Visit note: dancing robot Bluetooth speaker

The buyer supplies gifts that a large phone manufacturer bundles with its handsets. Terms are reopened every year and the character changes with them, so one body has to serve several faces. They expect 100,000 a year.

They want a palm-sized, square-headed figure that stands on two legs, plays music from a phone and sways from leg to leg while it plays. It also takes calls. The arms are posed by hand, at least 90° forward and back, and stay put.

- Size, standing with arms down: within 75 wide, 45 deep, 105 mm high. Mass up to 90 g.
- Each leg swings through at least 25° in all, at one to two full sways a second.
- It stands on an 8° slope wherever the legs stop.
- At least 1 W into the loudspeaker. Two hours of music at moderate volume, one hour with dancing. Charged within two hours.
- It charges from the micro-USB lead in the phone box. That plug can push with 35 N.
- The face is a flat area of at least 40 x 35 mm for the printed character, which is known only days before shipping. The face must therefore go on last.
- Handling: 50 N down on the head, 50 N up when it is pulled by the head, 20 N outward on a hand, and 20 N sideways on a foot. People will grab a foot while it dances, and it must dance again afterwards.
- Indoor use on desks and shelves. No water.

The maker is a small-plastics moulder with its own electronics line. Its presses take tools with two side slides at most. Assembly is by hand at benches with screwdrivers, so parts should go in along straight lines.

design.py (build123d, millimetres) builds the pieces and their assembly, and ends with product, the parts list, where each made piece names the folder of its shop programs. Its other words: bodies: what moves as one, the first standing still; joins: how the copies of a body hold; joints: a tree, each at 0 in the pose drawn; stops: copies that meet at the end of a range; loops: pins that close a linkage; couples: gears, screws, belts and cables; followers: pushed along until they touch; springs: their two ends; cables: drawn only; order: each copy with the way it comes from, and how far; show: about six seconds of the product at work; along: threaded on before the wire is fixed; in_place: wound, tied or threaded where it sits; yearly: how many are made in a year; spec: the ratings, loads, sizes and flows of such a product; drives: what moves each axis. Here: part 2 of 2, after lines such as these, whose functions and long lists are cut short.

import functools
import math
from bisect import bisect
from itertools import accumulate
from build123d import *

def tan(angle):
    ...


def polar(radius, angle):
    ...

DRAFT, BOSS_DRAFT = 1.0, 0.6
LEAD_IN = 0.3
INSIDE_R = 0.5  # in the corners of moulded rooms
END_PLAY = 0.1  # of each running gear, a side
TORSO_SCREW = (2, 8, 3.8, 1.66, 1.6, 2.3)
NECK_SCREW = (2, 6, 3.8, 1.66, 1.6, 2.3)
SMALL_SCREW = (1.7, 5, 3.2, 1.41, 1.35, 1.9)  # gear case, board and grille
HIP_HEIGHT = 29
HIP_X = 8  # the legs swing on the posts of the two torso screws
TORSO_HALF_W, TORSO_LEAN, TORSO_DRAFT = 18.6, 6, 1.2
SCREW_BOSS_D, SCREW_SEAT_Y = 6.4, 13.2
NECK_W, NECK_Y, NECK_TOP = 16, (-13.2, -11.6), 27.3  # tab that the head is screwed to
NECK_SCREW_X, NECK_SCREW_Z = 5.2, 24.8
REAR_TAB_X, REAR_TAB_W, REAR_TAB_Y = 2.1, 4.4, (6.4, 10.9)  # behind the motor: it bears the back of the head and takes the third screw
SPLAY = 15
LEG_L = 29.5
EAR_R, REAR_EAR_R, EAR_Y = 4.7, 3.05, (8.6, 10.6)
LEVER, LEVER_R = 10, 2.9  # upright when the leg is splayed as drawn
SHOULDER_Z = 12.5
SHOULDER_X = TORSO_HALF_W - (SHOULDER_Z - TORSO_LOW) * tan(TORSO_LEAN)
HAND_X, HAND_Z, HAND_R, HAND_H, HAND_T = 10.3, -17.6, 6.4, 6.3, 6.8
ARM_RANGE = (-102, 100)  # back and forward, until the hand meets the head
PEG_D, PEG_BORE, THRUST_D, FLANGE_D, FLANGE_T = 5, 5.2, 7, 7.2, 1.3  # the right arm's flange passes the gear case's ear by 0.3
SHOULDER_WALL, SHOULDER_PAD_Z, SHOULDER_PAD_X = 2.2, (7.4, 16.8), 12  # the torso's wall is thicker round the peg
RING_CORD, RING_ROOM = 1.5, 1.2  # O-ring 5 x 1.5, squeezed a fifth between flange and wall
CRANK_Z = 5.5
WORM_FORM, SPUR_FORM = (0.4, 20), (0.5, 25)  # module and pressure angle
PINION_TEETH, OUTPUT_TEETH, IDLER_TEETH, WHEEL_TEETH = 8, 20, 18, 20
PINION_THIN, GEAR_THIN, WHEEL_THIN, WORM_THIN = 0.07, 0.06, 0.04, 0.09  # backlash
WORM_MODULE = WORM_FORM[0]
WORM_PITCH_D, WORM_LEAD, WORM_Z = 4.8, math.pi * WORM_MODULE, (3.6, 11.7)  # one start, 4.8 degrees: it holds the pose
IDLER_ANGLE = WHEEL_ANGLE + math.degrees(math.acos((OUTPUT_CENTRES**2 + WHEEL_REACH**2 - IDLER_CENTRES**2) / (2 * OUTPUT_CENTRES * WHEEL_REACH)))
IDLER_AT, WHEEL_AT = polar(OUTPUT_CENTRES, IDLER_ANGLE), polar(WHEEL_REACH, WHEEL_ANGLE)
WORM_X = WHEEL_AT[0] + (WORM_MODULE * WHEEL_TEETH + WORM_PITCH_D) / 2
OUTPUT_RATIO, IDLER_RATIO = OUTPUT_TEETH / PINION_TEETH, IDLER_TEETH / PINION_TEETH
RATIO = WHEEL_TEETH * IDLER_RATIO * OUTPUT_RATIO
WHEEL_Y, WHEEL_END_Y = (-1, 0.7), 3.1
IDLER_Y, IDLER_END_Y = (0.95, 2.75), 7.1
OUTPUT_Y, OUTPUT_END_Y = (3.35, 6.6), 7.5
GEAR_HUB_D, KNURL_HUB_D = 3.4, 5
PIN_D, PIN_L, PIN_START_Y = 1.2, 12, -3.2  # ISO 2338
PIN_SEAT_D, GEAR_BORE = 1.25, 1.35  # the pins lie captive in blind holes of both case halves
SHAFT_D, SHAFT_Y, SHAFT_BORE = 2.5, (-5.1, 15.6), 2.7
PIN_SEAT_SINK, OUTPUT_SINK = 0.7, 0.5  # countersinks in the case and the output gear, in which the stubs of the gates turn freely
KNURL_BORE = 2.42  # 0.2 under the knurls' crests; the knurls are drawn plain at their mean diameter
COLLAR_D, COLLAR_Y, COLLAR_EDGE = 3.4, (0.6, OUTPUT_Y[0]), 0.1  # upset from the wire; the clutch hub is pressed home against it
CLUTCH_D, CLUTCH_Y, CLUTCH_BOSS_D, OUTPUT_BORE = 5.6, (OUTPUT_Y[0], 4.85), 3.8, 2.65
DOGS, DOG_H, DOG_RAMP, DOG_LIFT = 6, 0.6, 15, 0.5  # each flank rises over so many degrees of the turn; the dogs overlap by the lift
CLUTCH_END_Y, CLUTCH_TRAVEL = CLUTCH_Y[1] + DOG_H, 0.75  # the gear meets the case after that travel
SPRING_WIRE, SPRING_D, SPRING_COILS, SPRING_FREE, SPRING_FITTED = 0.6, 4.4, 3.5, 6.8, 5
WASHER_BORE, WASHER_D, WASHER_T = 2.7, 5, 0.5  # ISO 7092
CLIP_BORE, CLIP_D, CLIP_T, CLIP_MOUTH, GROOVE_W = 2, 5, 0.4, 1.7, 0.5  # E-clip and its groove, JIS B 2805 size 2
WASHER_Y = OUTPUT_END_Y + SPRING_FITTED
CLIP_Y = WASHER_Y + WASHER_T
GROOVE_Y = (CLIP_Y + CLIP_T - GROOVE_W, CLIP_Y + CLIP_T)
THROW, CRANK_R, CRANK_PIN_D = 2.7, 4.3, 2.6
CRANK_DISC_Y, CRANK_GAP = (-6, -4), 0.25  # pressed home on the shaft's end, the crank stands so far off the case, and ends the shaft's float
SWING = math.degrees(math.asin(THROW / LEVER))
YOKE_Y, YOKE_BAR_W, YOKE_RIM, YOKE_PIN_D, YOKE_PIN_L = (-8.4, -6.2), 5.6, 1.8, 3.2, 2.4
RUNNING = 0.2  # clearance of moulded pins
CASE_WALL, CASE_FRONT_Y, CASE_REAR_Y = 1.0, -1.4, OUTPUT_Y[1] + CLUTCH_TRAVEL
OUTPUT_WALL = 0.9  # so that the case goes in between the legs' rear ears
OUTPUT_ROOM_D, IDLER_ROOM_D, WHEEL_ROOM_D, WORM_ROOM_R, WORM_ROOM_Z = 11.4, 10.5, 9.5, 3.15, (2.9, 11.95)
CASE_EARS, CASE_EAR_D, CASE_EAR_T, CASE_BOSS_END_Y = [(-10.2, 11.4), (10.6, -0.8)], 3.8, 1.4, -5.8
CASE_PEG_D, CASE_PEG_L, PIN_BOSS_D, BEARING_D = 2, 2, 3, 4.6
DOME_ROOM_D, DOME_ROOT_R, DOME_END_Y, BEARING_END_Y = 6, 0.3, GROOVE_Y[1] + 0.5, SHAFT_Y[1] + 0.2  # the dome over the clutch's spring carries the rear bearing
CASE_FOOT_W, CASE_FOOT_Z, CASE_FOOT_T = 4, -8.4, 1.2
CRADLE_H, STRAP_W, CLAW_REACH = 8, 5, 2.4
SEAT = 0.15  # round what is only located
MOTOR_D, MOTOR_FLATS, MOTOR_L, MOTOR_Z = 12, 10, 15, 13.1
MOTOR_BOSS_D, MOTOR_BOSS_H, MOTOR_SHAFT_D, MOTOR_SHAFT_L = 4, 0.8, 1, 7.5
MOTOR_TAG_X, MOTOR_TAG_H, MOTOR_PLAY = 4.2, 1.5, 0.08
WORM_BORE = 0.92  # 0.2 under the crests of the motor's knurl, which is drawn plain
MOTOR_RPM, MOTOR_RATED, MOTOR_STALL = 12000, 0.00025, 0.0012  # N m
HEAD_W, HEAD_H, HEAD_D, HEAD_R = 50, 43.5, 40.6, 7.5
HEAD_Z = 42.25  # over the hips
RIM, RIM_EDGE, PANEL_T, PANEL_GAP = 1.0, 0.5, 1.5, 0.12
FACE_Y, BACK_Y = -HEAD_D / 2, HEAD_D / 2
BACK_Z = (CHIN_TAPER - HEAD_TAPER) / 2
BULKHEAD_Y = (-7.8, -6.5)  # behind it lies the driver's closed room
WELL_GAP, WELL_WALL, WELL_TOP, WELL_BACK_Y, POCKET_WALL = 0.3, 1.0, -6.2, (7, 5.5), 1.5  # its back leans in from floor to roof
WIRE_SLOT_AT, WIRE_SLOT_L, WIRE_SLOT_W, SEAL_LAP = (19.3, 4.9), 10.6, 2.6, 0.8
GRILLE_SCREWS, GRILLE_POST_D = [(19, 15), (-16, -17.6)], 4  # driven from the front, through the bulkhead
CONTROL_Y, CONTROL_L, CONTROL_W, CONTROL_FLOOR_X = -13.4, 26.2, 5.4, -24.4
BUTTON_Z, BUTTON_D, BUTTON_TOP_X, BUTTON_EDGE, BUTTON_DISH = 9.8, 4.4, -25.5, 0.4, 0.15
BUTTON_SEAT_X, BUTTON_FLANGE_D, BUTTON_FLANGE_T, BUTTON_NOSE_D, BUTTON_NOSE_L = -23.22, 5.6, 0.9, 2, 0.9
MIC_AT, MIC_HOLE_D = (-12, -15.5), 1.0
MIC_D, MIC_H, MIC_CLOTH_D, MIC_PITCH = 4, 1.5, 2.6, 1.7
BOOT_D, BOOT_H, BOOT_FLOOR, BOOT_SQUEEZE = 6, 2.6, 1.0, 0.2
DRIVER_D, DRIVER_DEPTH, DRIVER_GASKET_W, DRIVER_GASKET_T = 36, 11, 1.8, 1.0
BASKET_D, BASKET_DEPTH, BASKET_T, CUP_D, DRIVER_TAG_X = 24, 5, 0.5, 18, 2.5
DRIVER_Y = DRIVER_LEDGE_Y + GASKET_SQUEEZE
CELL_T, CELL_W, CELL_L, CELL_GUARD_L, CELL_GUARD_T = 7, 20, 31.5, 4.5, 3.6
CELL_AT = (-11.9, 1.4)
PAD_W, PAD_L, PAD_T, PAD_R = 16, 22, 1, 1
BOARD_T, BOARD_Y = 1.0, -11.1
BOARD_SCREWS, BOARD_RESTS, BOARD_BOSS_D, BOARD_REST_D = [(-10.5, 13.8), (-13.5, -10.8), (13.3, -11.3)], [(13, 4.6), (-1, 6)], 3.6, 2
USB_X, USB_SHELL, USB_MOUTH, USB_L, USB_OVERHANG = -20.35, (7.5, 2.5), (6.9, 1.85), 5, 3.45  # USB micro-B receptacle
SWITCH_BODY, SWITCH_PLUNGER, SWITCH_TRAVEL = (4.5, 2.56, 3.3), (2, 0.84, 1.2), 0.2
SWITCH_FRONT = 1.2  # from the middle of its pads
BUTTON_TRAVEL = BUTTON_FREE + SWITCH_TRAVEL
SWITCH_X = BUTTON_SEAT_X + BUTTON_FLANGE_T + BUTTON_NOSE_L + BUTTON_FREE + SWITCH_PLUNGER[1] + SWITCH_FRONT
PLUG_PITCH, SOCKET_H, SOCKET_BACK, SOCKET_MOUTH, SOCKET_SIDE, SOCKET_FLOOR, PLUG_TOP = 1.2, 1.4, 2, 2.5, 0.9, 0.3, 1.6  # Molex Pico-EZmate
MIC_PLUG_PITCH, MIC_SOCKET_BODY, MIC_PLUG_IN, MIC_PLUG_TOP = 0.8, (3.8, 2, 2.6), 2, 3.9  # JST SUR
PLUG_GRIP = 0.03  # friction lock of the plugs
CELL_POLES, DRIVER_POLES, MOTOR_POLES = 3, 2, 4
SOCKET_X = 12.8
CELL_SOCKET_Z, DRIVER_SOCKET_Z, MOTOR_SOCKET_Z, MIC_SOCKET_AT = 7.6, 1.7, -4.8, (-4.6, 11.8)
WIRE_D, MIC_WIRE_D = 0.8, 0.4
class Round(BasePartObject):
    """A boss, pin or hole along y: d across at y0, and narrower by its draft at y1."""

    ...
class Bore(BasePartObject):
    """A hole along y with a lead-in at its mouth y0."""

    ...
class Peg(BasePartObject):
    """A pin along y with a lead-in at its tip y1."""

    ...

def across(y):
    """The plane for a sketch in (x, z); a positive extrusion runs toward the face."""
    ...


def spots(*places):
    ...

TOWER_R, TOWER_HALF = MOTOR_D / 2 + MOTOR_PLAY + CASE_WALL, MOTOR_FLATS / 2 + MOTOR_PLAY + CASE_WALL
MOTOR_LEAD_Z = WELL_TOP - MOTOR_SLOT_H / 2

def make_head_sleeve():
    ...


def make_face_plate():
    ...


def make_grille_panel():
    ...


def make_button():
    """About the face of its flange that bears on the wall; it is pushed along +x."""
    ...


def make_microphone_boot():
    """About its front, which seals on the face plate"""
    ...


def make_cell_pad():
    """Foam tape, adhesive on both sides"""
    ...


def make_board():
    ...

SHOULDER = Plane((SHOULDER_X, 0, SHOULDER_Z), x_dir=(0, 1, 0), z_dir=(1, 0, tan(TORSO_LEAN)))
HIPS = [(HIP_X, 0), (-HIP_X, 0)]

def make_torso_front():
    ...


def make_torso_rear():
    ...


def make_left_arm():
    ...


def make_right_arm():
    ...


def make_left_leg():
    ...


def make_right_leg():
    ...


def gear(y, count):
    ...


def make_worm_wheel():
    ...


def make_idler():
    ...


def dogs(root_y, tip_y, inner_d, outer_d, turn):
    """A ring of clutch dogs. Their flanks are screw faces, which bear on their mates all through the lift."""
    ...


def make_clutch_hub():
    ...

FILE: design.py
def make_output_gear():
    pocket_d, tips = CLUTCH_D + RUNNING, CLUTCH_END_Y - DOG_LIFT
    floor = tips + DOG_H
    with BuildPart() as output:
        extrude(gear(OUTPUT_Y[1], OUTPUT_TEETH), amount=OUTPUT_Y[1] - OUTPUT_Y[0], dir=(0, -1, 0))
        Round(KNURL_HUB_D, OUTPUT_Y[1], OUTPUT_END_Y)  # the spring's seat
        Bore(pocket_d, OUTPUT_Y[0], floor)
        add(dogs(floor, tips, CLUTCH_BOSS_D + 2 * SEAT, pocket_d + 1, 180 / DOGS))
        Bore(OUTPUT_BORE, floor, OUTPUT_END_Y, lead=OUTPUT_SINK)
    return output.part


def make_clutch_spring():
    with BuildPart() as spring:
        Cylinder(SPRING_D / 2, SPRING_FITTED, align=UP)
        Hole(SPRING_D / 2 - SPRING_WIRE)
    return spring.part


def make_worm():
    """Along z from its closed end; right-handed, with the groove on +x at z = 0."""
    length, pitch = WORM_Z[1] - WORM_Z[0], WORM_PITCH_D / 2
    tip, root = pitch + WORM_MODULE, pitch - 1.25 * WORM_MODULE

    def half_gap(r):
        return (WORM_LEAD / 2 + WORM_THIN) / 2 + (r - pitch) * tan(WORM_FORM[1])

    with BuildPart() as groove:
        with BuildSketch(Plane.XZ):
            Polygon((root, -half_gap(root)), (tip + 0.1, -half_gap(tip + 0.1)), (tip + 0.1, half_gap(tip + 0.1)), (root, half_gap(root)), align=None)
        sweep(path=Edge.make_helix(WORM_LEAD, WORM_LEAD, pitch), is_frenet=True)
    with BuildPart() as worm:
        Cylinder(tip, length, rotation=(0, 0, 45), align=(Align.CENTER, Align.CENTER, Align.MIN))
        for turn in range(-1, math.ceil(length / WORM_LEAD) + 1):
            add(groove.part.moved(Pos(0, 0, turn * WORM_LEAD)), mode=Mode.SUBTRACT)
        with Locations((0, 0, length)):
            CounterSinkHole(WORM_BORE / 2, WORM_BORE / 2 + 0.2, MOTOR_SHAFT_L - MOTOR_Z + WORM_Z[1] + 0.3, 90)
    return worm.part


KNURLS = [(SHAFT_Y[0] + 0.3, CASE_FRONT_Y - CASE_WALL - 0.3), (CLUTCH_Y[0] + 0.3, CLUTCH_END_Y - 0.1)]


def shaft_outline():
    """Radius and y along the crankshaft as headed. It is then knurled under the crank and the clutch hub."""
    r, rim, edge, (front, back) = SHAFT_D / 2, COLLAR_D / 2, COLLAR_EDGE, COLLAR_Y
    return [(0, SHAFT_Y[0]), (r - 0.2, SHAFT_Y[0]), (r, SHAFT_Y[0] + 0.3), (r, front - edge), (r + edge, front), (rim - edge, front), (rim, front + edge),
            (rim, back - edge), (rim - edge, back), (r + edge, back), (r, back + edge), (r, SHAFT_Y[1] - 0.3), (r - 0.2, SHAFT_Y[1]), (0, SHAFT_Y[1])]


def make_crankshaft():
    with BuildPart() as shaft:
        with BuildSketch():
            Polygon(*shaft_outline(), align=None)
            with Locations((CLIP_BORE / 2, GROOVE_Y[0])):
                Rectangle(SHAFT_D, GROOVE_W, align=Align.MIN, mode=Mode.SUBTRACT)
        revolve(axis=Axis.Y)
    return shaft.part


def make_crank():
    hub_y = CASE_FRONT_Y - CASE_WALL - CRANK_GAP
    with BuildPart() as crank:
        Round(2 * CRANK_R, *CRANK_DISC_Y, DRAFT)
        Round(KNURL_HUB_D, CRANK_DISC_Y[1], hub_y, DRAFT)
        with spots((0, THROW)):
            Peg(CRANK_PIN_D, CRANK_DISC_Y[0], YOKE_Y[0] - 0.2)
        Bore(KNURL_BORE, hub_y, SHAFT_Y[0], lead=0.2)
    return crank.part


def make_yoke():
    """About the middle between its pins. The crank pin runs in the upright slot."""
    slot_w, slot_l = CRANK_PIN_D + RUNNING, 2 * THROW + 0.5
    with BuildPart() as yoke:
        with BuildSketch(across(YOKE_Y[1])) as outline:
            SlotCenterToCenter(2 * HIP_X, YOKE_BAR_W)
            with Locations((0, (CRANK_Z - slot_l / 2 - LEVER) / 2)):
                Rectangle(slot_w + 2 * YOKE_RIM, LEVER - CRANK_Z + slot_l / 2)
            with Locations((0, CRANK_Z - slot_l / 2 - LEVER)):
                Circle(slot_w / 2 + YOKE_RIM)
            fillet(outline.vertices().filter_by(lambda v: abs(v.X) < HIP_X / 2 and abs(v.Y + YOKE_BAR_W / 2) < 0.01), 1.5)
            with Locations((0, CRANK_Z - LEVER)):
                SlotCenterToCenter(slot_l, slot_w, rotation=90, mode=Mode.SUBTRACT)
        extrude(amount=YOKE_Y[1] - YOKE_Y[0])
        chamfer(yoke.faces().sort_by(Axis.Y)[0].outer_wire().edges(), LEAD_IN)
        with spots(*HIPS):
            Peg(YOKE_PIN_D, YOKE_Y[0], YOKE_Y[0] - YOKE_PIN_L)
    return yoke.part


def case_body(side, grow):
    """The front (side -1) or rear (1) of the gear case as a solid; grow 0 gives its room."""
    depth = (CASE_FRONT_Y if side < 0 else CASE_REAR_Y) + side * grow
    r, motor_r, (low, high) = WORM_ROOM_R + grow, MOTOR_D / 2 + MOTOR_PLAY + grow, WORM_ROOM_Z
    seat, top = MOTOR_Z - motor_r * tan(DRAFT) - grow, MOTOR_Z + (CRADLE_H if grow else MOTOR_L)
    with BuildPart() as body:
        with BuildSketch(Plane.XZ.shift_origin((WORM_X, 0, 0))):  # the worm's chamber and the motor's cradle, their ends coned for draft
            Polygon((0, low - grow), (1, low - grow), (r, low - grow + r * tan(DRAFT)), (r, high + grow), (0, high + grow), align=None)
            Polygon((0, seat), (1, seat), (motor_r, seat + motor_r * tan(DRAFT)), (motor_r, top), (1, top + motor_r * tan(DRAFT)), (0, top + motor_r * tan(DRAFT)), align=None)
        revolve(axis=Axis((WORM_X, 0, 0), (0, 0, 1)))
        with Locations((0, side * (MOTOR_FLATS / 2 + MOTOR_PLAY + grow) / 2, 0)):
            Box(HEAD_W, MOTOR_FLATS / 2 + MOTOR_PLAY + grow, 2 * HEAD_H, mode=Mode.INTERSECT)
        Round(OUTPUT_ROOM_D + 2 * min(grow, OUTPUT_WALL), 0, depth, BOSS_DRAFT)
        for place, d in ((IDLER_AT, IDLER_ROOM_D), (WHEEL_AT, WHEEL_ROOM_D)):
            with spots(place):
                Round(d + 2 * grow, 0, depth, DRAFT)
    return body.part


def case_half(side):
    """What both halves share: shell, ears and foot."""
    with BuildPart() as half:
        add(case_body(side, CASE_WALL))
        with BuildSketch(across(0)):
            for ear, middle in zip(CASE_EARS, (IDLER_AT, WHEEL_AT)):
                SlotCenterPoint(((ear[0] + middle[0]) / 2, (ear[1] + middle[1]) / 2), ear, CASE_EAR_D)
        extrude(amount=-side * CASE_EAR_T)
        with BuildSketch(across(0)):
            Rectangle(CASE_FOOT_W, -CASE_FOOT_Z, align=(Align.CENTER, Align.MAX))
        extrude(amount=-side * CASE_FOOT_T)
        add(case_body(side, 0), mode=Mode.SUBTRACT)
        with Locations((WORM_X, 0, (WORM_ROOM_Z[1] + MOTOR_Z) / 2)):
            Cylinder(MOTOR_BOSS_D / 2 + 0.05, 2 * CASE_WALL, mode=Mode.SUBTRACT)
    return half.part


def make_case_front():
    outside, flat, top = CASE_FRONT_Y - CASE_WALL, -MOTOR_FLATS / 2 - MOTOR_PLAY, MOTOR_Z + MOTOR_L + MOTOR_PLAY
    with BuildPart() as case:
        add(case_half(-1))
        with BuildSketch(Plane.YZ.offset(WORM_X)):  # the strap, whose claw holds the motor down
            Polygon((flat, top), (flat + CLAW_REACH, top), (flat + CLAW_REACH, top + CASE_WALL), (flat, top + CASE_WALL), (-TOWER_HALF, top + CASE_WALL - LEAD_IN),
                    (-TOWER_HALF, MOTOR_Z + CRADLE_H - 1), (flat, MOTOR_Z + CRADLE_H - 1), align=None)
        extrude(amount=STRAP_W / 2, both=True)
        with spots(IDLER_AT, WHEEL_AT):
            Round(PIN_BOSS_D, outside, PIN_START_Y - 0.9, DRAFT)
            Bore(PIN_SEAT_D, CASE_FRONT_Y, PIN_START_Y, lead=PIN_SEAT_SINK)
        Round(BEARING_D - 0.2, CASE_FRONT_Y, COLLAR_Y[0] - END_PLAY, DRAFT)
        Bore(SHAFT_BORE, COLLAR_Y[0] - END_PLAY, outside, lead=0.1)
        with spots(*CASE_EARS):
            Round(CASE_EAR_D - 0.2, -CASE_EAR_T, CASE_BOSS_END_Y, DRAFT)
            Bore(SMALL_SCREW[4], 0, CASE_BOSS_END_Y + 1, BOSS_DRAFT, lead=0.2)
        with spots(CASE_EARS[0]):
            Peg(CASE_PEG_D, CASE_BOSS_END_Y, CASE_BOSS_END_Y - CASE_PEG_L)
    return case.part


def make_case_rear():
    outside, pin_end = CASE_REAR_Y + CASE_WALL, PIN_START_Y + PIN_L + 0.1
    with BuildPart() as case:
        add(case_half(1))
        for place, gear_end in ((IDLER_AT, IDLER_END_Y), (WHEEL_AT, WHEEL_END_Y)):
            with spots(place):
                Round(PIN_BOSS_D, CASE_REAR_Y, gear_end + END_PLAY, BOSS_DRAFT)
                Peg(PIN_BOSS_D, outside, pin_end + 1)
                Bore(PIN_SEAT_D, gear_end + END_PLAY, pin_end, lead=0.2)
        chamfer(case.faces().filter_by(Axis.Y).sort_by_distance((WHEEL_AT[0], WHEEL_END_Y, WHEEL_AT[1]))[0].outer_wire().edges(), LEAD_IN)
        with BuildSketch() as dome:  # with the rear bearing on its end
            r, boss, end = DOME_ROOM_D / 2 + CASE_WALL, BEARING_D / 2, DOME_END_Y + CASE_WALL
            corners = [(r, outside), (r - (end - outside) * tan(DRAFT), end), (boss, end)]
            Polygon((0, CASE_REAR_Y), (r + CASE_WALL, CASE_REAR_Y), (r + CASE_WALL, outside), *corners,
                    (boss - (BEARING_END_Y - end) * tan(DRAFT), BEARING_END_Y), (0, BEARING_END_Y), align=None)
            for corner, radius in zip(corners, (DOME_ROOT_R, CASE_WALL, DOME_ROOT_R)):
                fillet(dome.vertices().sort_by_distance(corner)[0], radius)
        revolve(axis=Axis.Y)
        Bore(DOME_ROOM_D, CASE_REAR_Y, DOME_END_Y, BOSS_DRAFT)
        fillet(case.faces().filter_by(Axis.Y).sort_by_distance((0, DOME_END_Y, 0))[0].edges(), INSIDE_R)
        Bore(SHAFT_BORE, DOME_END_Y, BEARING_END_Y)
        with spots(*CASE_EARS):
            Round(SMALL_SCREW[5], 0, CASE_EAR_T, mode=Mode.SUBTRACT)
    return case.part


# ---------------------------------------------------------------- bought parts

UP = (Align.CENTER, Align.CENTER, Align.MIN)
DOWN = (Align.CENTER, Align.CENTER, Align.MAX)


def screw(d, length, head_d, head_h, *holes):
    with BuildPart() as part:
        with BuildSketch(Plane.XZ) as outline:
            Polygon((0, -length), (0.1 * d, -length), (d / 2, 0.8 * d - length), (d / 2, 0), (head_d / 2, 0), (head_d / 2, head_h), (0, head_h), align=None)
            fillet(outline.vertices().sort_by_distance((head_d / 2, head_h, 0))[0], head_h / 2)
        revolve(axis=Axis.Z)
        for turn in (0, 90):  # cross recess
            with BuildSketch(Plane.XZ.rotated((0, 0, turn))):
                Polygon((-0.55 * d, head_h), (-0.15 * d, 0.3 * head_h), (0.15 * d, 0.3 * head_h), (0.55 * d, head_h), align=None)
            extrude(amount=0.12 * d, both=True, mode=Mode.SUBTRACT)
    return part.part


def make_torso_screw():
    return screw(*TORSO_SCREW)


def make_neck_screw():
    return screw(*NECK_SCREW)


def make_small_screw():
    return screw(*SMALL_SCREW)


def make_gear_pin():
    with BuildPart() as pin:
        Cylinder(PIN_D / 2, PIN_L, align=UP)
        chamfer(pin.edges().filter_by(GeomType.CIRCLE), PIN_D / 10)
    return pin.part


def make_clutch_washer():
    with BuildPart() as washer:
        Cylinder(WASHER_D / 2, WASHER_T, align=UP)
        Hole(WASHER_BORE / 2)
    return washer.part


def make_clutch_clip():
    """Its mouth opens toward +x."""
    with BuildPart() as clip:
        with BuildSketch():
            Circle(CLIP_D / 2)
            Circle(CLIP_BORE / 2, mode=Mode.SUBTRACT)
            Rectangle(CLIP_D, CLIP_MOUTH, align=(Align.MIN, Align.CENTER), mode=Mode.SUBTRACT)
        extrude(amount=CLIP_T)
    return clip.part


def make_friction_ring():
    with BuildPart() as ring:
        Torus((PEG_D + RING_CORD) / 2, RING_CORD / 2)
    return ring.part


def make_motor():
    with BuildPart() as motor:
        with BuildSketch():
            Circle(MOTOR_D / 2)
            Rectangle(MOTOR_D, MOTOR_FLATS, mode=Mode.INTERSECT)
        extrude(amount=MOTOR_L)
        chamfer(motor.faces().sort_by(Axis.Z)[0].edges(), LEAD_IN)
        Cylinder(MOTOR_BOSS_D / 2, MOTOR_BOSS_H, align=DOWN)
        with Locations((0, 0, MOTOR_L)):
            Cylinder(MOTOR_BOSS_D / 2, MOTOR_BOSS_H, align=UP)
            with Locations((MOTOR_TAG_X, 0), (-MOTOR_TAG_X, 0)):
                Box(0.3, 1.5, MOTOR_TAG_H, align=UP)
        with Locations((0, 0, MOTOR_L - 1)):
            Cylinder(MOTOR_SHAFT_D / 2 + 0.02, MOTOR_L + MOTOR_BOSS_H, align=DOWN, mode=Mode.SUBTRACT)
    return motor.part


def make_motor_shaft():
    with BuildPart() as shaft:
        with Locations((0, 0, -MOTOR_SHAFT_L)):
            Cylinder(MOTOR_SHAFT_D / 2, MOTOR_SHAFT_L + MOTOR_L - 1.05, align=UP)
        chamfer(shaft.edges().sort_by(Axis.Z)[0], 0.15)
    return shaft.part


DRIVER_MOUTH = DRIVER_D / 2 - DRIVER_GASKET_W


def make_driver_frame():
    rim, floor = -DRIVER_GASKET_T, -BASKET_DEPTH
    with BuildPart() as frame:
        with BuildSketch():
            Polygon((0, -DRIVER_DEPTH), (CUP_D / 2 - 0.6, -DRIVER_DEPTH), (CUP_D / 2, 0.6 - DRIVER_DEPTH), (CUP_D / 2, floor - BASKET_T), (BASKET_D / 2 + BASKET_T, floor - BASKET_T),
                    (DRIVER_MOUTH + BASKET_T, rim - 1.2), (DRIVER_D / 2, rim - 1.2), (DRIVER_D / 2, rim), (DRIVER_MOUTH - 0.2, rim), (DRIVER_MOUTH - 0.2, rim - 1),
                    (BASKET_D / 2, floor), (0, floor), align=None)
        revolve(axis=Axis.Y)
        with spots(*[polar((BASKET_D / 2 + DRIVER_MOUTH) / 2, a) for a in range(0, 360, 60)]):  # windows in the basket
            Round(3, floor - 1, rim - 1.3, mode=Mode.SUBTRACT)
    return frame.part


def make_driver_cone():
    rim, roll, neck, low = -DRIVER_GASKET_T, 3, 5.5, 1.5 - BASKET_DEPTH
    edge = DRIVER_MOUTH - 0.6
    with BuildPart() as cone:
        with BuildSketch():
            with BuildLine():
                for up in (0, 0.25):
                    Line((DRIVER_MOUTH, rim + up), (edge, rim + up))
                    ThreePointArc((edge, rim + up), (edge - roll / 2, rim + up + 0.5), (edge - roll, rim + up))
                    Line((edge - roll, rim + up), (neck, low + up))
                    ThreePointArc((neck, low + up), (neck / 2, low + up + 1.4), (0.5, low + up + 1.8))
                    Line((0.5, low + up + 1.8), (0, low + up + 1.8))
                Line((DRIVER_MOUTH, rim), (DRIVER_MOUTH, rim + 0.25))
                Line((0, low + 1.8), (0, low + 2.05))
            make_face()
        revolve(axis=Axis.Y)
    return cone.part


def make_driver_gasket():
    with BuildPart() as gasket:
        Round(DRIVER_D, 0, -DRIVER_GASKET_T)
        Round(2 * DRIVER_MOUTH, 0, -DRIVER_GASKET_T, mode=Mode.SUBTRACT)
    return gasket.part


DRIVER_TAG_R, DRIVER_TAG_Y = (CUP_D + BASKET_D) / 4 + 0.3, -BASKET_DEPTH - BASKET_T - 1


def make_driver_terminals():
    with BuildPart() as terminals:
        with Locations((DRIVER_TAG_R, -BASKET_DEPTH - BASKET_T, 0)):
            Box(2.6, 0.6, 2 * DRIVER_TAG_X + 2.6, align=(Align.CENTER, Align.MAX, Align.CENTER))
        with spots((DRIVER_TAG_R, DRIVER_TAG_X), (DRIVER_TAG_R, -DRIVER_TAG_X)):
            Round(1.8, DRIVER_TAG_Y + 0.4, DRIVER_TAG_Y)
    return terminals.part


def make_cell():
    with BuildPart() as cell:
        with Locations((0, CELL_T / 2, -CELL_GUARD_L / 2)):
            Box(CELL_W, CELL_T, CELL_L - CELL_GUARD_L)
        fillet(cell.edges().filter_by(Axis.Z), 0.3 * CELL_T)
        fillet(cell.faces().sort_by(Axis.Z)[0].edges(), 0.12 * CELL_T)
    return cell.part


def make_cell_guard():
    with BuildPart() as guard:
        with Locations((0, CELL_T / 2, (CELL_L - CELL_GUARD_L) / 2)):
            Box(CELL_W - 1.5, CELL_GUARD_T, CELL_GUARD_L)
        fillet(guard.faces().sort_by(Axis.Z)[-1].edges(), 0.5)
    return guard.part


def make_microphone():
    with BuildPart() as mic:
        Round(MIC_D, 0, MIC_H)
        fillet(mic.edges().filter_by(GeomType.CIRCLE), 0.2)
        Round(MIC_CLOTH_D, 0, -0.2)
        with spots((MIC_PITCH / 2, 0), (-MIC_PITCH / 2, 0)):
            Round(0.9, MIC_H, MIC_H + 0.2)
    return mic.part


# Parts on the board stand on z = 0 and open toward -y.


def make_usb_socket():
    with BuildPart() as socket:
        with BuildSketch(across(-USB_OVERHANG)) as shell:
            Rectangle(*USB_SHELL, align=(Align.CENTER, Align.MIN))
            chamfer(shell.vertices().group_by(Axis.Y)[0], 0.9)
            fillet(shell.vertices().group_by(Axis.Y)[-1], 0.5)
        extrude(amount=-USB_L)
        with BuildSketch(across(-USB_OVERHANG)) as mouth:
            with Locations((0, USB_SHELL[1] / 2)):
                Rectangle(*USB_MOUTH)
                chamfer(mouth.vertices().group_by(Axis.Y)[0], 0.75)
                with Locations((0, 0.3)):
                    Rectangle(5, 0.6, mode=Mode.SUBTRACT)  # the tongue
        extrude(amount=-3.5, mode=Mode.SUBTRACT)
    return socket.part


def make_switch():
    with BuildPart() as switch:
        with Locations((0, -SWITCH_FRONT, 0)):
            Box(*SWITCH_BODY, align=(Align.CENTER, Align.MIN, Align.MIN))
        with Locations((0, -SWITCH_FRONT, SWITCH_BODY[2] / 2)):
            Box(SWITCH_PLUNGER[0] + 0.06, 2 * (1 + SWITCH_TRAVEL), SWITCH_PLUNGER[2] + 0.06, mode=Mode.SUBTRACT)
    return switch.part


def make_switch_plunger():
    with BuildPart() as plunger:
        with Locations((0, -SWITCH_FRONT - SWITCH_PLUNGER[1], SWITCH_BODY[2] / 2)):
            Box(SWITCH_PLUNGER[0], SWITCH_PLUNGER[1] + 1, SWITCH_PLUNGER[2], align=(Align.CENTER, Align.MIN, Align.CENTER))
    return plunger.part


def plug_outline(poles, play, z):
    """A plug seen from above, with a locking lug at each side. Its leads leave toward -y."""
    width, back = poles * PLUG_PITCH + 0.4 + play, SOCKET_BACK - SOCKET_SIDE
    with BuildSketch(Plane.XY.offset(z)) as outline:
        with Locations((0, back + play / 2)):
            Rectangle(width, back + SOCKET_MOUTH + play / 2, align=(Align.CENTER, Align.MAX))
        with Locations((0, -SOCKET_MOUTH / 2)):
            Rectangle(width + 0.6, 1 + play)
    return outline.sketch


def socket(poles):
    with BuildPart() as part:
        with Locations((0, -SOCKET_MOUTH, 0)):
            Box(poles * PLUG_PITCH + 2 * SOCKET_SIDE, SOCKET_MOUTH + SOCKET_BACK, SOCKET_H, align=(Align.CENTER, Align.MIN, Align.MIN))
        extrude(plug_outline(poles, -PLUG_GRIP, SOCKET_FLOOR), amount=SOCKET_H, mode=Mode.SUBTRACT)
    return part.part


def plug(poles):
    with BuildPart() as part:
        extrude(plug_outline(poles, 0, SOCKET_FLOOR), amount=PLUG_TOP - SOCKET_FLOOR)
    return part.part


def make_lead_socket():
    return socket(DRIVER_POLES)


def make_lead_plug():
    return plug(DRIVER_POLES)


def make_cell_socket():
    return socket(CELL_POLES)


def make_cell_plug():
    return plug(CELL_POLES)


def make_motor_socket():
    return socket(MOTOR_POLES)


def make_motor_plug():
    return plug(MOTOR_POLES)

def mic_plug_nose(play):
    """The section of the microphone plug's nose, with its key rib."""
    width, depth, height = MIC_SOCKET_BODY
    with BuildSketch(Plane.XY.offset(height)) as section:
        Rectangle(width - 1.2 + play, depth / 2 + play)
        with Locations((0, depth / 4)):
            Rectangle(0.6 + play, 0.4 + play)
    return section.sketch


def make_microphone_socket():
    with BuildPart() as part:
        Box(*MIC_SOCKET_BODY, align=UP)
        extrude(mic_plug_nose(-PLUG_GRIP), amount=-MIC_PLUG_IN, mode=Mode.SUBTRACT)
    return part.part


def make_microphone_plug():
    width, depth, height = MIC_SOCKET_BODY
    with BuildPart() as part:
        extrude(mic_plug_nose(0), amount=-MIC_PLUG_IN)
        with Locations((0, 0, height)):
            Box(width, depth - 0.2, MIC_PLUG_TOP - height, align=UP)
    return part.part


def pole_offset(k, poles):
    return (k - (poles - 1) / 2) * PLUG_PITCH


def make_lead_seal():
    """Hot melt in the bulkhead's slot, round the five leads, as it has set"""
    leads = [z + pole_offset(k, poles) for z, poles in ((CELL_SOCKET_Z, CELL_POLES), (DRIVER_SOCKET_Z, DRIVER_POLES)) for k in range(poles)]
    with BuildPart() as seal:
        for lap, depth in ((0, BULKHEAD_Y[0] - BULKHEAD_Y[1]), (SEAL_LAP, SEAL_LAP)):
            with BuildSketch(across(BULKHEAD_Y[0])):
                with Locations(WIRE_SLOT_AT):
                    SlotOverall(WIRE_SLOT_L + 2 * lap, WIRE_SLOT_W + 2 * lap, rotation=90)
            extrude(amount=depth)
        fillet(seal.faces().sort_by(Axis.Y)[0].edges(), INSIDE_R)
        with spots(*[(WIRE_SLOT_AT[0], z) for z in leads]):
            Round(WIRE_D, BULKHEAD_Y[1], BULKHEAD_Y[0] - SEAL_LAP, mode=Mode.SUBTRACT)
    return seal.part


# ---------------------------------------------------------------- places

TORSO = Pos(0, 0, HIP_HEIGHT)
GEARBOX = TORSO * Pos(0, 0, CRANK_Z)
HEAD = TORSO * Pos(0, 0, HEAD_Z)
BOARD = HEAD * Pos(0, BOARD_Y, 0) * Rot(90, 0, 0)
MOTOR = GEARBOX * Pos(WORM_X, 0, MOTOR_Z)
DRIVER = HEAD * Pos(0, DRIVER_Y, BACK_Z)
CELL = HEAD * Pos(CELL_AT[0], BULKHEAD_Y[1] + PAD_T, CELL_AT[1])
BOOT = HEAD * Pos(MIC_AT[0], FACE_Y + PANEL_T, MIC_AT[1])
FROM_FRONT, FROM_REAR = Rot(90, 0, 0), Rot(-90, 0, 0)


def on_board(x, z, turn):
    return BOARD * Pos(x, z, BOARD_T) * Rot(0, 0, turn)


def in_gearbox(place, y=0.0, turn=0.0):
    return GEARBOX * Pos(place[0], y, place[1]) * Rot(0, -turn, 0)


def meshed(turn, toward, ratio):
    """The turn of a pinion that lies in the direction toward from a gear at that turn."""
    return toward + 180 + 180 / PINION_TEETH + (toward - turn) * ratio


IDLER_TURN = meshed(0, IDLER_ANGLE, OUTPUT_RATIO)
WHEEL_TURN = meshed(IDLER_TURN, math.degrees(math.atan2(WHEEL_AT[1] - IDLER_AT[1], WHEEL_AT[0] - IDLER_AT[0])), IDLER_RATIO)
WORM_TURN = 180 - WHEEL_TURN * WHEEL_TEETH - 360 * (WHEEL_AT[1] - WORM_Z[0]) / WORM_LEAD
SWITCHES = [on_board(SWITCH_X, side * BUTTON_Z, -90) for side in (1, -1)]
CELL_SOCKET, DRIVER_SOCKET, MOTOR_SOCKET = (on_board(SOCKET_X, z, 90) for z in (CELL_SOCKET_Z, DRIVER_SOCKET_Z, MOTOR_SOCKET_Z))
MIC_SOCKET = on_board(*MIC_SOCKET_AT, 0)
RING = TORSO * SHOULDER.location * Pos(0, 0, -SHOULDER_WALL - RING_ROOM / 2)

if __name__ == "__main__":
    button, switch, plunger, ring, pin = make_button(), make_switch(), make_switch_plunger(), make_friction_ring(), make_gear_pin()
    torso_screw, neck_screw, small_screw = make_torso_screw(), make_neck_screw(), make_small_screw()
    assembly = Compound(children=[
        TORSO * make_torso_front(),  # Torso front-1
        TORSO * make_torso_rear(),  # Torso rear-1
        *[TORSO * Pos(x, SCREW_SEAT_Y, z) * FROM_REAR * torso_screw for x, z in HIPS],  # Torso screw
        TORSO * Pos(HIP_X, 0, 0) * Rot(0, -SPLAY, 0) * make_left_leg(),  # Left leg-1
        TORSO * Pos(-HIP_X, 0, 0) * Rot(0, SPLAY, 0) * make_right_leg(),  # Right leg-1
        TORSO * Pos(SHOULDER_X, 0, SHOULDER_Z) * make_left_arm(),  # Left arm-1
        TORSO * Pos(-SHOULDER_X, 0, SHOULDER_Z) * make_right_arm(),  # Right arm-1
        *[Rot(0, 0, turn) * RING * ring for turn in (0, 180)],  # Friction ring
        TORSO * Pos(0, 0, LEVER) * make_yoke(),  # Yoke-1
        GEARBOX * make_case_front(),  # Case front-1
        GEARBOX * make_case_rear(),  # Case rear-1
        *[in_gearbox(ear, CASE_EAR_T) * FROM_REAR * small_screw for ear in CASE_EARS],  # Case screw
        *[in_gearbox(place, PIN_START_Y) * FROM_REAR * pin for place in (WHEEL_AT, IDLER_AT)],  # Gear pin
        MOTOR * make_motor(),  # Motor-1
        MOTOR * make_motor_shaft(),  # Motor shaft-1
        GEARBOX * Pos(WORM_X, 0, WORM_Z[0]) * Rot(0, 0, WORM_TURN) * make_worm(),  # Worm-1
        in_gearbox(WHEEL_AT, turn=WHEEL_TURN) * make_worm_wheel(),  # Worm wheel-1
        in_gearbox(IDLER_AT, turn=IDLER_TURN) * make_idler(),  # Idler-1
        GEARBOX * make_output_gear(),  # Output gear-1
        GEARBOX * make_crankshaft(),  # Crankshaft-1
        GEARBOX * make_clutch_hub(),  # Clutch hub-1
        GEARBOX * Pos(0, OUTPUT_END_Y, 0) * FROM_REAR * make_clutch_spring(),  # Clutch spring-1
        GEARBOX * Pos(0, WASHER_Y, 0) * FROM_REAR * make_clutch_washer(),  # Clutch washer-1
        GEARBOX * Pos(0, CLIP_Y, 0) * FROM_REAR * make_clutch_clip(),  # Clutch clip-1
        GEARBOX * make_crank(),  # Crank-1
        HEAD * make_head_sleeve(),  # Head sleeve-1
        *[TORSO * Pos(side * NECK_SCREW_X, NECK_Y[0], NECK_SCREW_Z) * FROM_FRONT * neck_screw for side in (1, -1)],  # Neck screw
        TORSO * Pos(REAR_TAB_X, REAR_TAB_Y[1] + POCKET_WALL, NECK_SCREW_Z) * FROM_REAR * neck_screw,  # Neck screw-3
        HEAD * make_face_plate(),  # Face plate-1
        HEAD * make_grille_panel(),  # Grille panel-1
        *[HEAD * Pos(x, BULKHEAD_Y[0], z) * FROM_FRONT * small_screw for x, z in GRILLE_SCREWS],  # Grille screw
        *[HEAD * Pos(BUTTON_SEAT_X, CONTROL_Y, side * BUTTON_Z) * button for side in (1, -1)],  # Button
        BOARD * make_board(),  # Board-1
        *[on_board(x, z, 0) * small_screw for x, z in BOARD_SCREWS],  # Board screw
        on_board(USB_X, 0, -90) * make_usb_socket(),  # USB socket-1
        *[place * switch for place in SWITCHES],  # Switch
        *[place * plunger for place in SWITCHES],  # Switch plunger
        CELL_SOCKET * make_cell_socket(),  # Cell socket-1
        CELL_SOCKET * make_cell_plug(),  # Cell plug-1
        DRIVER_SOCKET * make_lead_socket(),  # Lead socket-1
        DRIVER_SOCKET * make_lead_plug(),  # Lead plug-1
        MOTOR_SOCKET * make_motor_socket(),  # Motor socket-1
        MOTOR_SOCKET * make_motor_plug(),  # Motor plug-1
        MIC_SOCKET * make_microphone_socket(),  # Microphone socket-1
        MIC_SOCKET * make_microphone_plug(),  # Microphone plug-1
        HEAD * make_lead_seal(),  # Lead seal-1
        CELL * Pos(0, 0, -CELL_GUARD_L / 2) * FROM_FRONT * make_cell_pad(),  # Cell pad-1
        CELL * make_cell(),  # Cell-1
        CELL * make_cell_guard(),  # Cell guard-1
        DRIVER * make_driver_frame(),  # Driver frame-1
        DRIVER * make_driver_cone(),  # Driver cone-1
        DRIVER * make_driver_gasket(),  # Driver gasket-1
        DRIVER * make_driver_terminals(),  # Driver terminals-1
        BOOT * make_microphone_boot(),  # Microphone boot-1
        BOOT * Pos(0, BOOT_FLOOR, 0) * make_microphone(),  # Microphone-1
    ])


def made(name, material, finish="white plastic"):
    return {name: {"folder": name.lower().replace(" ", "_"), "material": material, "finish": finish}}


def unit(sold_as, *parts):
    return {name: {"bought": sold_as, "material": material, "finish": finish, "grams": grams} for name, material, finish, grams in parts}


def point(place, *local):
    return [round(v, 3) for v in (place * Pos(*local)).position]


def hinge(name, on, moves, at, axis, **more):
    return {"name": name, "type": "hinge", "on": on, "moves": moves, "at": at, "axis": axis, **more}


def put(copies, way, travel):
    return {"put": copies.split(", "), "from": way, "travel": travel}


def lead(corners, d, colour):
    """A lead along straight runs between its corners, each rounded to a little over three diameters."""
    corners, through = [Vector(c) for c in corners], []
    ways = [(b - a).normalized() for a, b in zip(corners, corners[1:])]
    for corner, before, after in zip(corners[1:], ways, ways[1:]):
        reach = 3.2 * d * tan(before.get_angle(after) / 2)
        through += [(corner - before * reach, before), (corner + after * reach, after)]
    through = [(corners[0], ways[0]), *through, (corners[-1], ways[-1])]
    return {"d": d, "finish": colour + " PVC", "through": [["frame", [round(v, 2) for v in at], [round(v, 3) for v in way]] for at, way in through]}


def pole(socket_place, pin, poles):
    """Where the wire of that pin, counted from 1 as on the board, leaves its plug."""
    return Vector(point(socket_place, pole_offset(pin - 1, poles), -SOCKET_MOUTH, (SOCKET_FLOOR + PLUG_TOP) / 2))


def cell_lead(pin, colour):
    start, end = Vector(point(CELL, CELL_W / 2 - 0.75, CELL_T / 2, (CELL_L - CELL_GUARD_L) / 2 + pole_offset(pin - 1, CELL_POLES))), pole(CELL_SOCKET, pin, CELL_POLES)
    return lead([start, start + (3, 0, 0), (12, start.Y, end.Z), (WIRE_SLOT_AT[0], start.Y, end.Z), (WIRE_SLOT_AT[0], end.Y, end.Z), end], WIRE_D, colour)


def driver_lead(pin, colour):
    start, end = Vector(point(DRIVER, DRIVER_TAG_R + 0.5, DRIVER_TAG_Y - WIRE_D / 2 + 0.1, (2 * pin - 3) * DRIVER_TAG_X)), pole(DRIVER_SOCKET, pin, DRIVER_POLES)
    return lead([start, (WIRE_SLOT_AT[0], start.Y, start.Z), (WIRE_SLOT_AT[0], -2, end.Z), (WIRE_SLOT_AT[0], end.Y, end.Z), end], WIRE_D, colour)


def motor_lead(pin, colour):
    """From its tag forward through the well's slot, behind the board and round its edge."""
    side, behind = (1, BULKHEAD_Y[0] - 1) if pin < MOTOR_POLES else (-1, BULKHEAD_Y[0] - 2)
    start, end = Vector(point(HEAD, WORM_X + side * MOTOR_TAG_X, -0.75, MOTOR_LEAD_Z)), pole(MOTOR_SOCKET, pin, MOTOR_POLES)
    turn = WIRE_SLOT_AT[0] + (pin == MOTOR_POLES)
    return lead([start, (start.X, behind, start.Z), (turn, behind, start.Z), (turn, end.Y, end.Z), end], WIRE_D, colour)


def mic_lead(pin, colour):
    side = 2 * pin - 3
    start, end = Vector(point(BOOT, side * MIC_PITCH / 2, BOOT_FLOOR + MIC_H + 0.35, 0)), Vector(point(MIC_SOCKET, side * MIC_PLUG_PITCH / 2, 0, MIC_PLUG_TOP))
    clear = end.Y - 1.6
    return lead([start, start + (0, 0, 8), (end.X, clear, end.Z - 10), (end.X, clear, end.Z), end], MIC_WIRE_D, colour)


FRONT, REAR, ABOVE = [0, -1, 0], [0, 1, 0], [0, 0, 1]
BUTTONS = ["power", "dance"]
SOCKETS, PLUGS = ([f"{name} {part}-1" for name in ("Lead", "Motor", "Cell", "Microphone")] for part in ("socket", "plug"))

product = {
    "name": "Dancing robot Bluetooth speaker",
    "yearly": 100000,
    "pieces": {
        **made("Torso front", "ABS"), **made("Torso rear", "ABS"),
        **made("Left leg", "ABS"), **made("Right leg", "ABS"),
        **made("Left arm", "ABS"), **made("Right arm", "ABS"),
        **made("Head sleeve", "ABS"), **made("Face plate", "ABS"), **made("Grille panel", "ABS"), **made("Button", "ABS"),
        **made("Case front", "acetal (POM)", "light grey plastic"), **made("Case rear", "acetal (POM)", "light grey plastic"),
        **made("Worm", "PA6", "ivory plastic"), **made("Worm wheel", "acetal (POM)"), **made("Idler", "PA6", "ivory plastic"),
        **made("Output gear", "acetal (POM)"), **made("Crank", "acetal (POM)"), **made("Yoke", "PA6", "ivory plastic"),
        **made("Crankshaft", "cold-heading steel C10C", "nickel"),
        **made("Clutch hub", "PA6", "ivory plastic"), **made("Clutch spring", "spring steel", "phosphated steel"),
        **made("Board", "FR4", "green"),
        **made("Cell pad", "foam", "black foam"),
        **made("Microphone boot", "silicone", "black rubber"),
        "Torso screw": {"bought": "TAPPING 2x8", "finish": "blackened steel"},
        "Neck screw": {"bought": "TAPPING 2x6"},
        "Case screw": {"bought": "TAPPING 1.7x5"},
        "Board screw": {"bought": "TAPPING 1.7x5"},
        "Grille screw": {"bought": "TAPPING 1.7x5"},
        "Gear pin": {"bought": "ISO2338 1.2x12"},
        "Clutch washer": {"bought": "small washer ISO 7092 M2.5, 2.7 x 5 x 0.5", "material": "steel", "finish": "zinc steel"},
        "Clutch clip": {"bought": "E-clip JIS B 2805 size 2, 5 x 0.4, for a groove of 2 mm", "material": "spring steel", "finish": "blackened steel"},
        "Friction ring": {"bought": "ORING 5x1.5", "material": "rubber NBR"},
        **unit("small brushed DC motor N20, 3.7 V, 12000 rpm, 0.12 A, stall 0.5 A, knurled 1 mm shaft",
               ("Motor", "steel", "zinc steel", 4.8), ("Motor shaft", "steel", "steel", 0.15)),
        **unit("full-range loudspeaker 36 x 11, 4 ohm, 3 W", ("Driver frame", "steel", "zinc steel", 11.3), ("Driver cone", "paper", "black paper", 0.3),
               ("Driver gasket", "EVA foam", "black foam", 0.05), ("Driver terminals", "tinned brass on fibre board", "tin", 0.1)),
        **unit("high-rate lithium polymer pouch cell 702030, 3.7 V, 350 mAh, 2 A, with protection board that trips at 3 A and NTC thermistor",
               ("Cell", "foil pouch, lithium polymer", "silver foil", 8.4), ("Cell guard", "circuit board under polyimide tape", "yellow tape", 0.5)),
        **unit("electret microphone 4015 with leads, -42 dB", ("Microphone", "aluminium", "aluminium", 0.05)),
        # The pins and legs of the parts on the board are in its footprints and aren't drawn
        **unit("USB micro-B receptacle, 5 V 1.8 A, through-hole legs", ("USB socket", "stainless steel", "steel", 0.25)),
        **unit("side-push tactile switch 4.5 x 3.4, surface mount, 1.6 N, 50 mA", ("Switch", "PA66 and steel", "steel", 0.08), ("Switch plunger", "PA66", "black plastic", 0.01)),
        **unit("Molex Pico-EZmate socket 78171-0003, 3 poles, 2 A", ("Cell socket", "LCP", "black plastic", 0.04)),
        **unit("Molex Pico-EZmate keyed plug 78172-0003, 3 poles, 2 A", ("Cell plug", "PA66", "white plastic", 0.03)),
        **unit("Molex Pico-EZmate socket 78171-0002, 2 poles, 2 A", ("Lead socket", "LCP", "black plastic", 0.03)),
        **unit("Molex Pico-EZmate keyed plug 78172-0002, 2 poles, 2 A", ("Lead plug", "PA66", "white plastic", 0.02)),
        **unit("Molex Pico-EZmate socket 78171-0004, 4 poles, 2 A", ("Motor socket", "LCP", "black plastic", 0.05)),
        **unit("Molex Pico-EZmate keyed plug 78172-0004, 4 poles, 2 A", ("Motor plug", "PA66", "white plastic", 0.04)),
        **unit("JST SUR top-entry socket BM02B-SURS, 2 poles, 0.5 A", ("Microphone socket", "PA66", "ivory plastic", 0.03)),
        **unit("JST SUR keyed plug 02SUR-32S, 2 poles, 0.5 A", ("Microphone plug", "PA66", "white plastic", 0.02)),
        **unit("hot-melt adhesive, EVA", ("Lead seal", "EVA hot-melt resin", "ivory plastic", 0.07)),
    },
    "bodies": {
        "frame": ["Torso front-1"],
        "crank": ["Crankshaft-1", "Crank-1", "Clutch hub-1", "Clutch spring-1", "Clutch washer-1", "Clutch clip-1"],
        "output gear": ["Output gear-1"],
        "idler": ["Idler-1"],
        "worm wheel": ["Worm wheel-1"],
        "rotor": ["Motor shaft-1", "Worm-1"],
        "yoke": ["Yoke-1"],
        "left leg": ["Left leg-1"],
        "right leg": ["Right leg-1"],
        "left arm": ["Left arm-1", "Friction ring-1"],
        "right arm": ["Right arm-1", "Friction ring-2"],
        **{f"{name} button": [f"Button-{k}"] for k, name in enumerate(BUTTONS, 1)},
        **{f"{name} plunger": [f"Switch plunger-{k}"] for k, name in enumerate(BUTTONS, 1)},
    },
    "joins": [
        # All three sit on straight knurls.
        ["Crank-1", "Crankshaft-1", "press"], ["Clutch hub-1", "Crankshaft-1", "press"], ["Worm-1", "Motor shaft-1", "press"],
        ["Clutch clip-1", "Crankshaft-1", "snap"],
        ["Face plate-1", "Board-1", "snap"], ["Driver gasket-1", "Grille panel-1", "glue"], ["Lead seal-1", "Head sleeve-1", "glue"],
        # A bead of elastic MS-polymer glue all round the rebate closes the driver's room and holds the panel's two unscrewed corners down.
        # It sets with panel and rim pressed on one flat nest, and is slit to open the head
        ["Grille panel-1", "Head sleeve-1", "glue"],
        ["Cell pad-1", "Head sleeve-1", "glue"], ["Cell-1", "Cell pad-1", "glue"],  # the tape's own adhesive, which peels for a new cell
        ["Cell guard-1", "Cell-1", "glue"],  # its maker welds it to the cell's tabs and tapes it over
        ["Microphone boot-1", "Face plate-1", "press"], ["Microphone-1", "Microphone boot-1", "press"],
        *[[part, "Board-1", "solder"] for part in ("USB socket-1", "Switch-1", "Switch-2", *SOCKETS)],
        *[[*pair, "press"] for pair in zip(PLUGS, SOCKETS)],  # friction locks, pulled by hand
    ],
    "joints": [
        hinge("crank", "frame", "crank", point(GEARBOX, 0, 0, 0), FRONT),
        # The output gear turns with the crank until a forced leg lifts it off the hub's dogs. The joint is that lift, without the turn that follows
        {"name": "clutch", "type": "slide", "on": "crank", "moves": "output gear", "at": point(GEARBOX, 0, OUTPUT_END_Y, 0), "axis": REAR, "range": [0, CLUTCH_TRAVEL]},
        hinge("idler", "frame", "idler", point(in_gearbox(IDLER_AT), 0, 0, 0), FRONT),
        hinge("worm wheel", "frame", "worm wheel", point(in_gearbox(WHEEL_AT), 0, 0, 0), FRONT),
        hinge("rotor", "frame", "rotor", point(MOTOR, 0, 0, 0), ABOVE),
        hinge("left hip", "frame", "left leg", point(TORSO, HIP_X, 0, 0), FRONT, range=[-SWING, SWING]),
        hinge("right hip", "frame", "right leg", point(TORSO, -HIP_X, 0, 0), FRONT, range=[-SWING, SWING]),
        hinge("yoke", "left leg", "yoke", point(TORSO, HIP_X, -EAR_Y[0] - 1, LEVER), FRONT, range=[-SWING, SWING]),
        hinge("left shoulder", "frame", "left arm", point(TORSO, SHOULDER_X, 0, SHOULDER_Z), [-1, 0, -tan(TORSO_LEAN)],
              range=list(ARM_RANGE), holds_by=["Friction ring-1", "Torso front-1"]),
        hinge("right shoulder", "frame", "right arm", point(TORSO, -SHOULDER_X, 0, SHOULDER_Z), [-1, 0, tan(TORSO_LEAN)],
              range=list(ARM_RANGE), holds_by=["Friction ring-2", "Torso front-1"]),
        *[{"name": f"{name} {part}", "type": "slide", "on": "frame", "moves": f"{name} {part}", "at": point(HEAD, x, CONTROL_Y, side * BUTTON_Z), "axis": [1, 0, 0], "range": [0, travel]}
          for name, side in zip(BUTTONS, (1, -1)) for part, x, travel in (("button", BUTTON_SEAT_X, BUTTON_TRAVEL), ("plunger", SWITCH_X, SWITCH_TRAVEL))],
    ],
    "stops": [
        *[{"joint": f"{name} shoulder", "at": end, "between": [f"{name.title()} arm-1", "Head sleeve-1"]} for name in ("left", "right") for end in ARM_RANGE],
        {"joint": "clutch", "at": 0, "between": ["Output gear-1", "Clutch hub-1"]},
        {"joint": "clutch", "at": CLUTCH_TRAVEL, "between": ["Output gear-1", "Case rear-1"]},
    ],
    "springs": [{"copy": "Clutch spring-1", "from": ["crank", point(GEARBOX, 0, WASHER_Y, 0)], "to": ["output gear", point(GEARBOX, 0, OUTPUT_END_Y, 0)]}],
    "loops": [
        {"between": ["yoke", "right leg"], "at": point(TORSO, -HIP_X, -EAR_Y[0] - 1, LEVER), "axis": FRONT},
        {"between": ["yoke", "crank"], "type": "slot", "along": ABOVE, "at": point(GEARBOX, 0, sum(YOKE_Y) / 2, THROW), "axis": FRONT},
    ],
    "couples": [
        {"follows": "worm wheel", "drive": "rotor", "ratio": -1 / WHEEL_TEETH, "between": ["Worm wheel-1", "Worm-1"]},
        {"follows": "idler", "drive": "worm wheel", "ratio": -1 / IDLER_RATIO, "between": ["Idler-1", "Worm wheel-1"]},
        {"follows": "crank", "drive": "idler", "ratio": -1 / OUTPUT_RATIO, "between": ["Output gear-1", "Idler-1"]},
    ],
    # Each switch's own dome returns plunger and button; the button then lies loose within its free travel.
    "followers": [{"joint": f"{name} plunger", "between": [f"Switch plunger-{k}", f"Button-{k}"], "toward": -1} for k, name in enumerate(BUTTONS, 1)],
    # The worm locks the gears. The clutch carries a stalled motor, and slips either way before a forced leg can harm their teeth.
    # The axis that the controller moves is the crank, which works both hips: through 112.5:1 at 32% it has 9 mN m rated,
    # 43 stalled (35 behind fuse and shunt) and 107 rpm unloaded. The drive stands at the motor's own shaft, with the motor's own figures
    "drives": [{"joint": "rotor", "by": ["Motor-1", "Motor shaft-1"], "rated": MOTOR_RATED, "peak": MOTOR_STALL, "speed": 6 * MOTOR_RPM, "brake": False}],
    # Rails: VBUS, 5 V 0.5 A from the USB socket, feeds only the charger (0.3 A). VBAT, 3.7 V, from the cell through its protection board,
    # three leads (plus, minus, thermistor) and the socket BT1, feeds radio (0.04 A), amplifier (0.59 A at full power) and motor: 1.05 A
    # together, and 1.55 A where a start meets a crest on a full cell. Cell, leads and plug bear 2 A.
    # Motor: 0.12 A, switched low by Q1 with a flyback diode, two leads to J4. A start or stall draws 0.41 A through the resettable fuse F1 and
    # the shunt R12. The radio reads the shunt and ends the dance after half a second of stall; failing that, F1 trips. No brake or encoder: the worm holds.
    # Driver: 4 ohm across the bridge amplifier U2, two leads to J3. Microphone: the radio's input, two leads to J5. Every red lead is plus.
    # Buttons: SW1 is power and calls, SW2 starts and stops the dance; both are on the board.
    # The leads come soldered to their parts and crimped in their plugs, and are drawn without their slack
    "cables": [
        cell_lead(1, "red"), cell_lead(2, "black"), cell_lead(3, "white"), driver_lead(1, "red"), driver_lead(2, "black"),
        motor_lead(4, "red"), motor_lead(3, "black"), mic_lead(1, "red"), mic_lead(2, "black"),
    ],
    "order": [
        {"group": "motor", "steps": [{"put": ["Motor-1", "Motor shaft-1"]}, put("Worm-1", [0, 0, -1], 8)]},
        {"group": "output", "steps": [
            {"put": ["Crankshaft-1"]}, put("Clutch hub-1", REAR, 14), put("Output gear-1", REAR, 14), put("Clutch spring-1", REAR, 10),
            put("Clutch washer-1", REAR, 5), put("Clutch clip-1", [-1, 0, 0], 6)]},
        {"group": "gearbox", "steps": [
            {"put": ["Case front-1"]}, put("Gear pin-1, Gear pin-2", REAR, 6), put("Worm wheel-1", REAR, 12), put("Idler-1", REAR, 12), put("@output", REAR, 16),
            put("@motor", REAR, 16), put("Case rear-1", REAR, 18), put("Case screw-1, Case screw-2", REAR, 15), put("Crank-1", FRONT, 8)]},
        {"group": "left arm", "steps": [{"put": ["Left arm-1"]}, {"put": ["Friction ring-1"], "in_place": "opened"}]},  # stretched over the flange
        {"group": "right arm", "steps": [{"put": ["Right arm-1"]}, {"put": ["Friction ring-2"], "in_place": "opened"}]},  # stretched over the flange
        {"group": "board", "steps": [
            {"put": ["Board-1"]}, put(", ".join(["USB socket-1", *SOCKETS]), FRONT, 5),
            put("Switch-1, Switch plunger-1", FRONT, 5), put("Switch-2, Switch plunger-2", FRONT, 5)]},
        {"group": "cell", "steps": [{"put": ["Cell-1", "Cell guard-1"]}, put("Cell pad-1", FRONT, 5)]},
        {"group": "grille", "steps": [{"put": ["Grille panel-1"]}, put("Driver frame-1, Driver cone-1, Driver gasket-1, Driver terminals-1", FRONT, 8)]},
        {"group": "microphone", "steps": [{"put": ["Microphone boot-1"]}, put("Microphone-1", REAR, 4)]},
        {"group": "face", "steps": [{"put": ["Face plate-1"]}, put("@microphone", REAR, 5)]},
        {"put": ["Torso front-1"]},
        put("Left leg-1, Right leg-1", REAR, 30),
        put("Yoke-1", REAR, 28),
        put("@gearbox", REAR, 25),
        put("@left arm", REAR, 10),
        put("@right arm", REAR, 10),
        put("Torso rear-1", REAR, 18),
        put("Torso screw-1, Torso screw-2", REAR, 15),
        put("Head sleeve-1", ABOVE, 18),
        put("Neck screw-1, Neck screw-2", FRONT, 15),
        put("Neck screw-3", REAR, 15),
        {"put": ["Button-1", "Button-2"], "path": [[3, 0, 0], [0, -12, 0]]},
        {"put": ["@board"], "path": [[1, 0, 0], [0, -12, 0]]},
        put("Board screw-1, Board screw-2, Board screw-3", FRONT, 15),
        put("@cell", REAR, 30),
        put("@grille", REAR, 30),
        put("Grille screw-1, Grille screw-2", FRONT, 20),
        put(", ".join(PLUGS), FRONT, 10),
        {"put": ["Lead seal-1"], "in_place": "poured"},
        put("@face", FRONT, 18),
    ],
    "show": [
        {"move": {"left shoulder": 70, "right shoulder": 40}, "seconds": 1},
        {"move": {"power button": BUTTON_TRAVEL}, "seconds": 0.2},
        {"move": {"power button": 0, "dance button": BUTTON_TRAVEL}, "seconds": 0.2},
        {"move": {"dance button": 0}, "seconds": 0.2},
        {"move": {"rotor": -2160 * RATIO}, "seconds": 3.6, "steady": True},
        {"move": {"left shoulder": 0, "right shoulder": 0}, "seconds": 1},
    ],
    "spec": {
        "size": [66, 42, 93],
        "grams": 68,
        "volts": 3.7, "watts": 3.9, "run_hours": 2,
        "loads": [
            {"on": "Head sleeve-1", "newtons": 50, "way": [0, 0, -1], "at": point(HEAD, 0, 0, HEAD_H / 2)},  # a hand that leans on it
            {"on": "Head sleeve-1", "newtons": 50, "way": ABOVE, "at": point(HEAD, 0, 0, 0)},  # pulled by the head
            {"on": "Left arm-1", "newtons": 20, "way": [1, 0, 0], "at": point(TORSO, SHOULDER_X + HAND_X, 0, SHOULDER_Z + HAND_Z)},
            {"on": "Left leg-1", "newtons": 20, "way": [1, 0, 0], "at": point(TORSO * Pos(HIP_X, 0, 0) * Rot(0, -SPLAY, 0), 0, 0, 1 - LEG_L)},  # a foot pushed sideways
            {"on": "USB socket-1", "newtons": 35, "way": [1, 0, 0], "at": point(HEAD, USB_X - USB_OVERHANG, CONTROL_Y, 0)},  # the most that a micro-B plug takes
        ],
    },
}
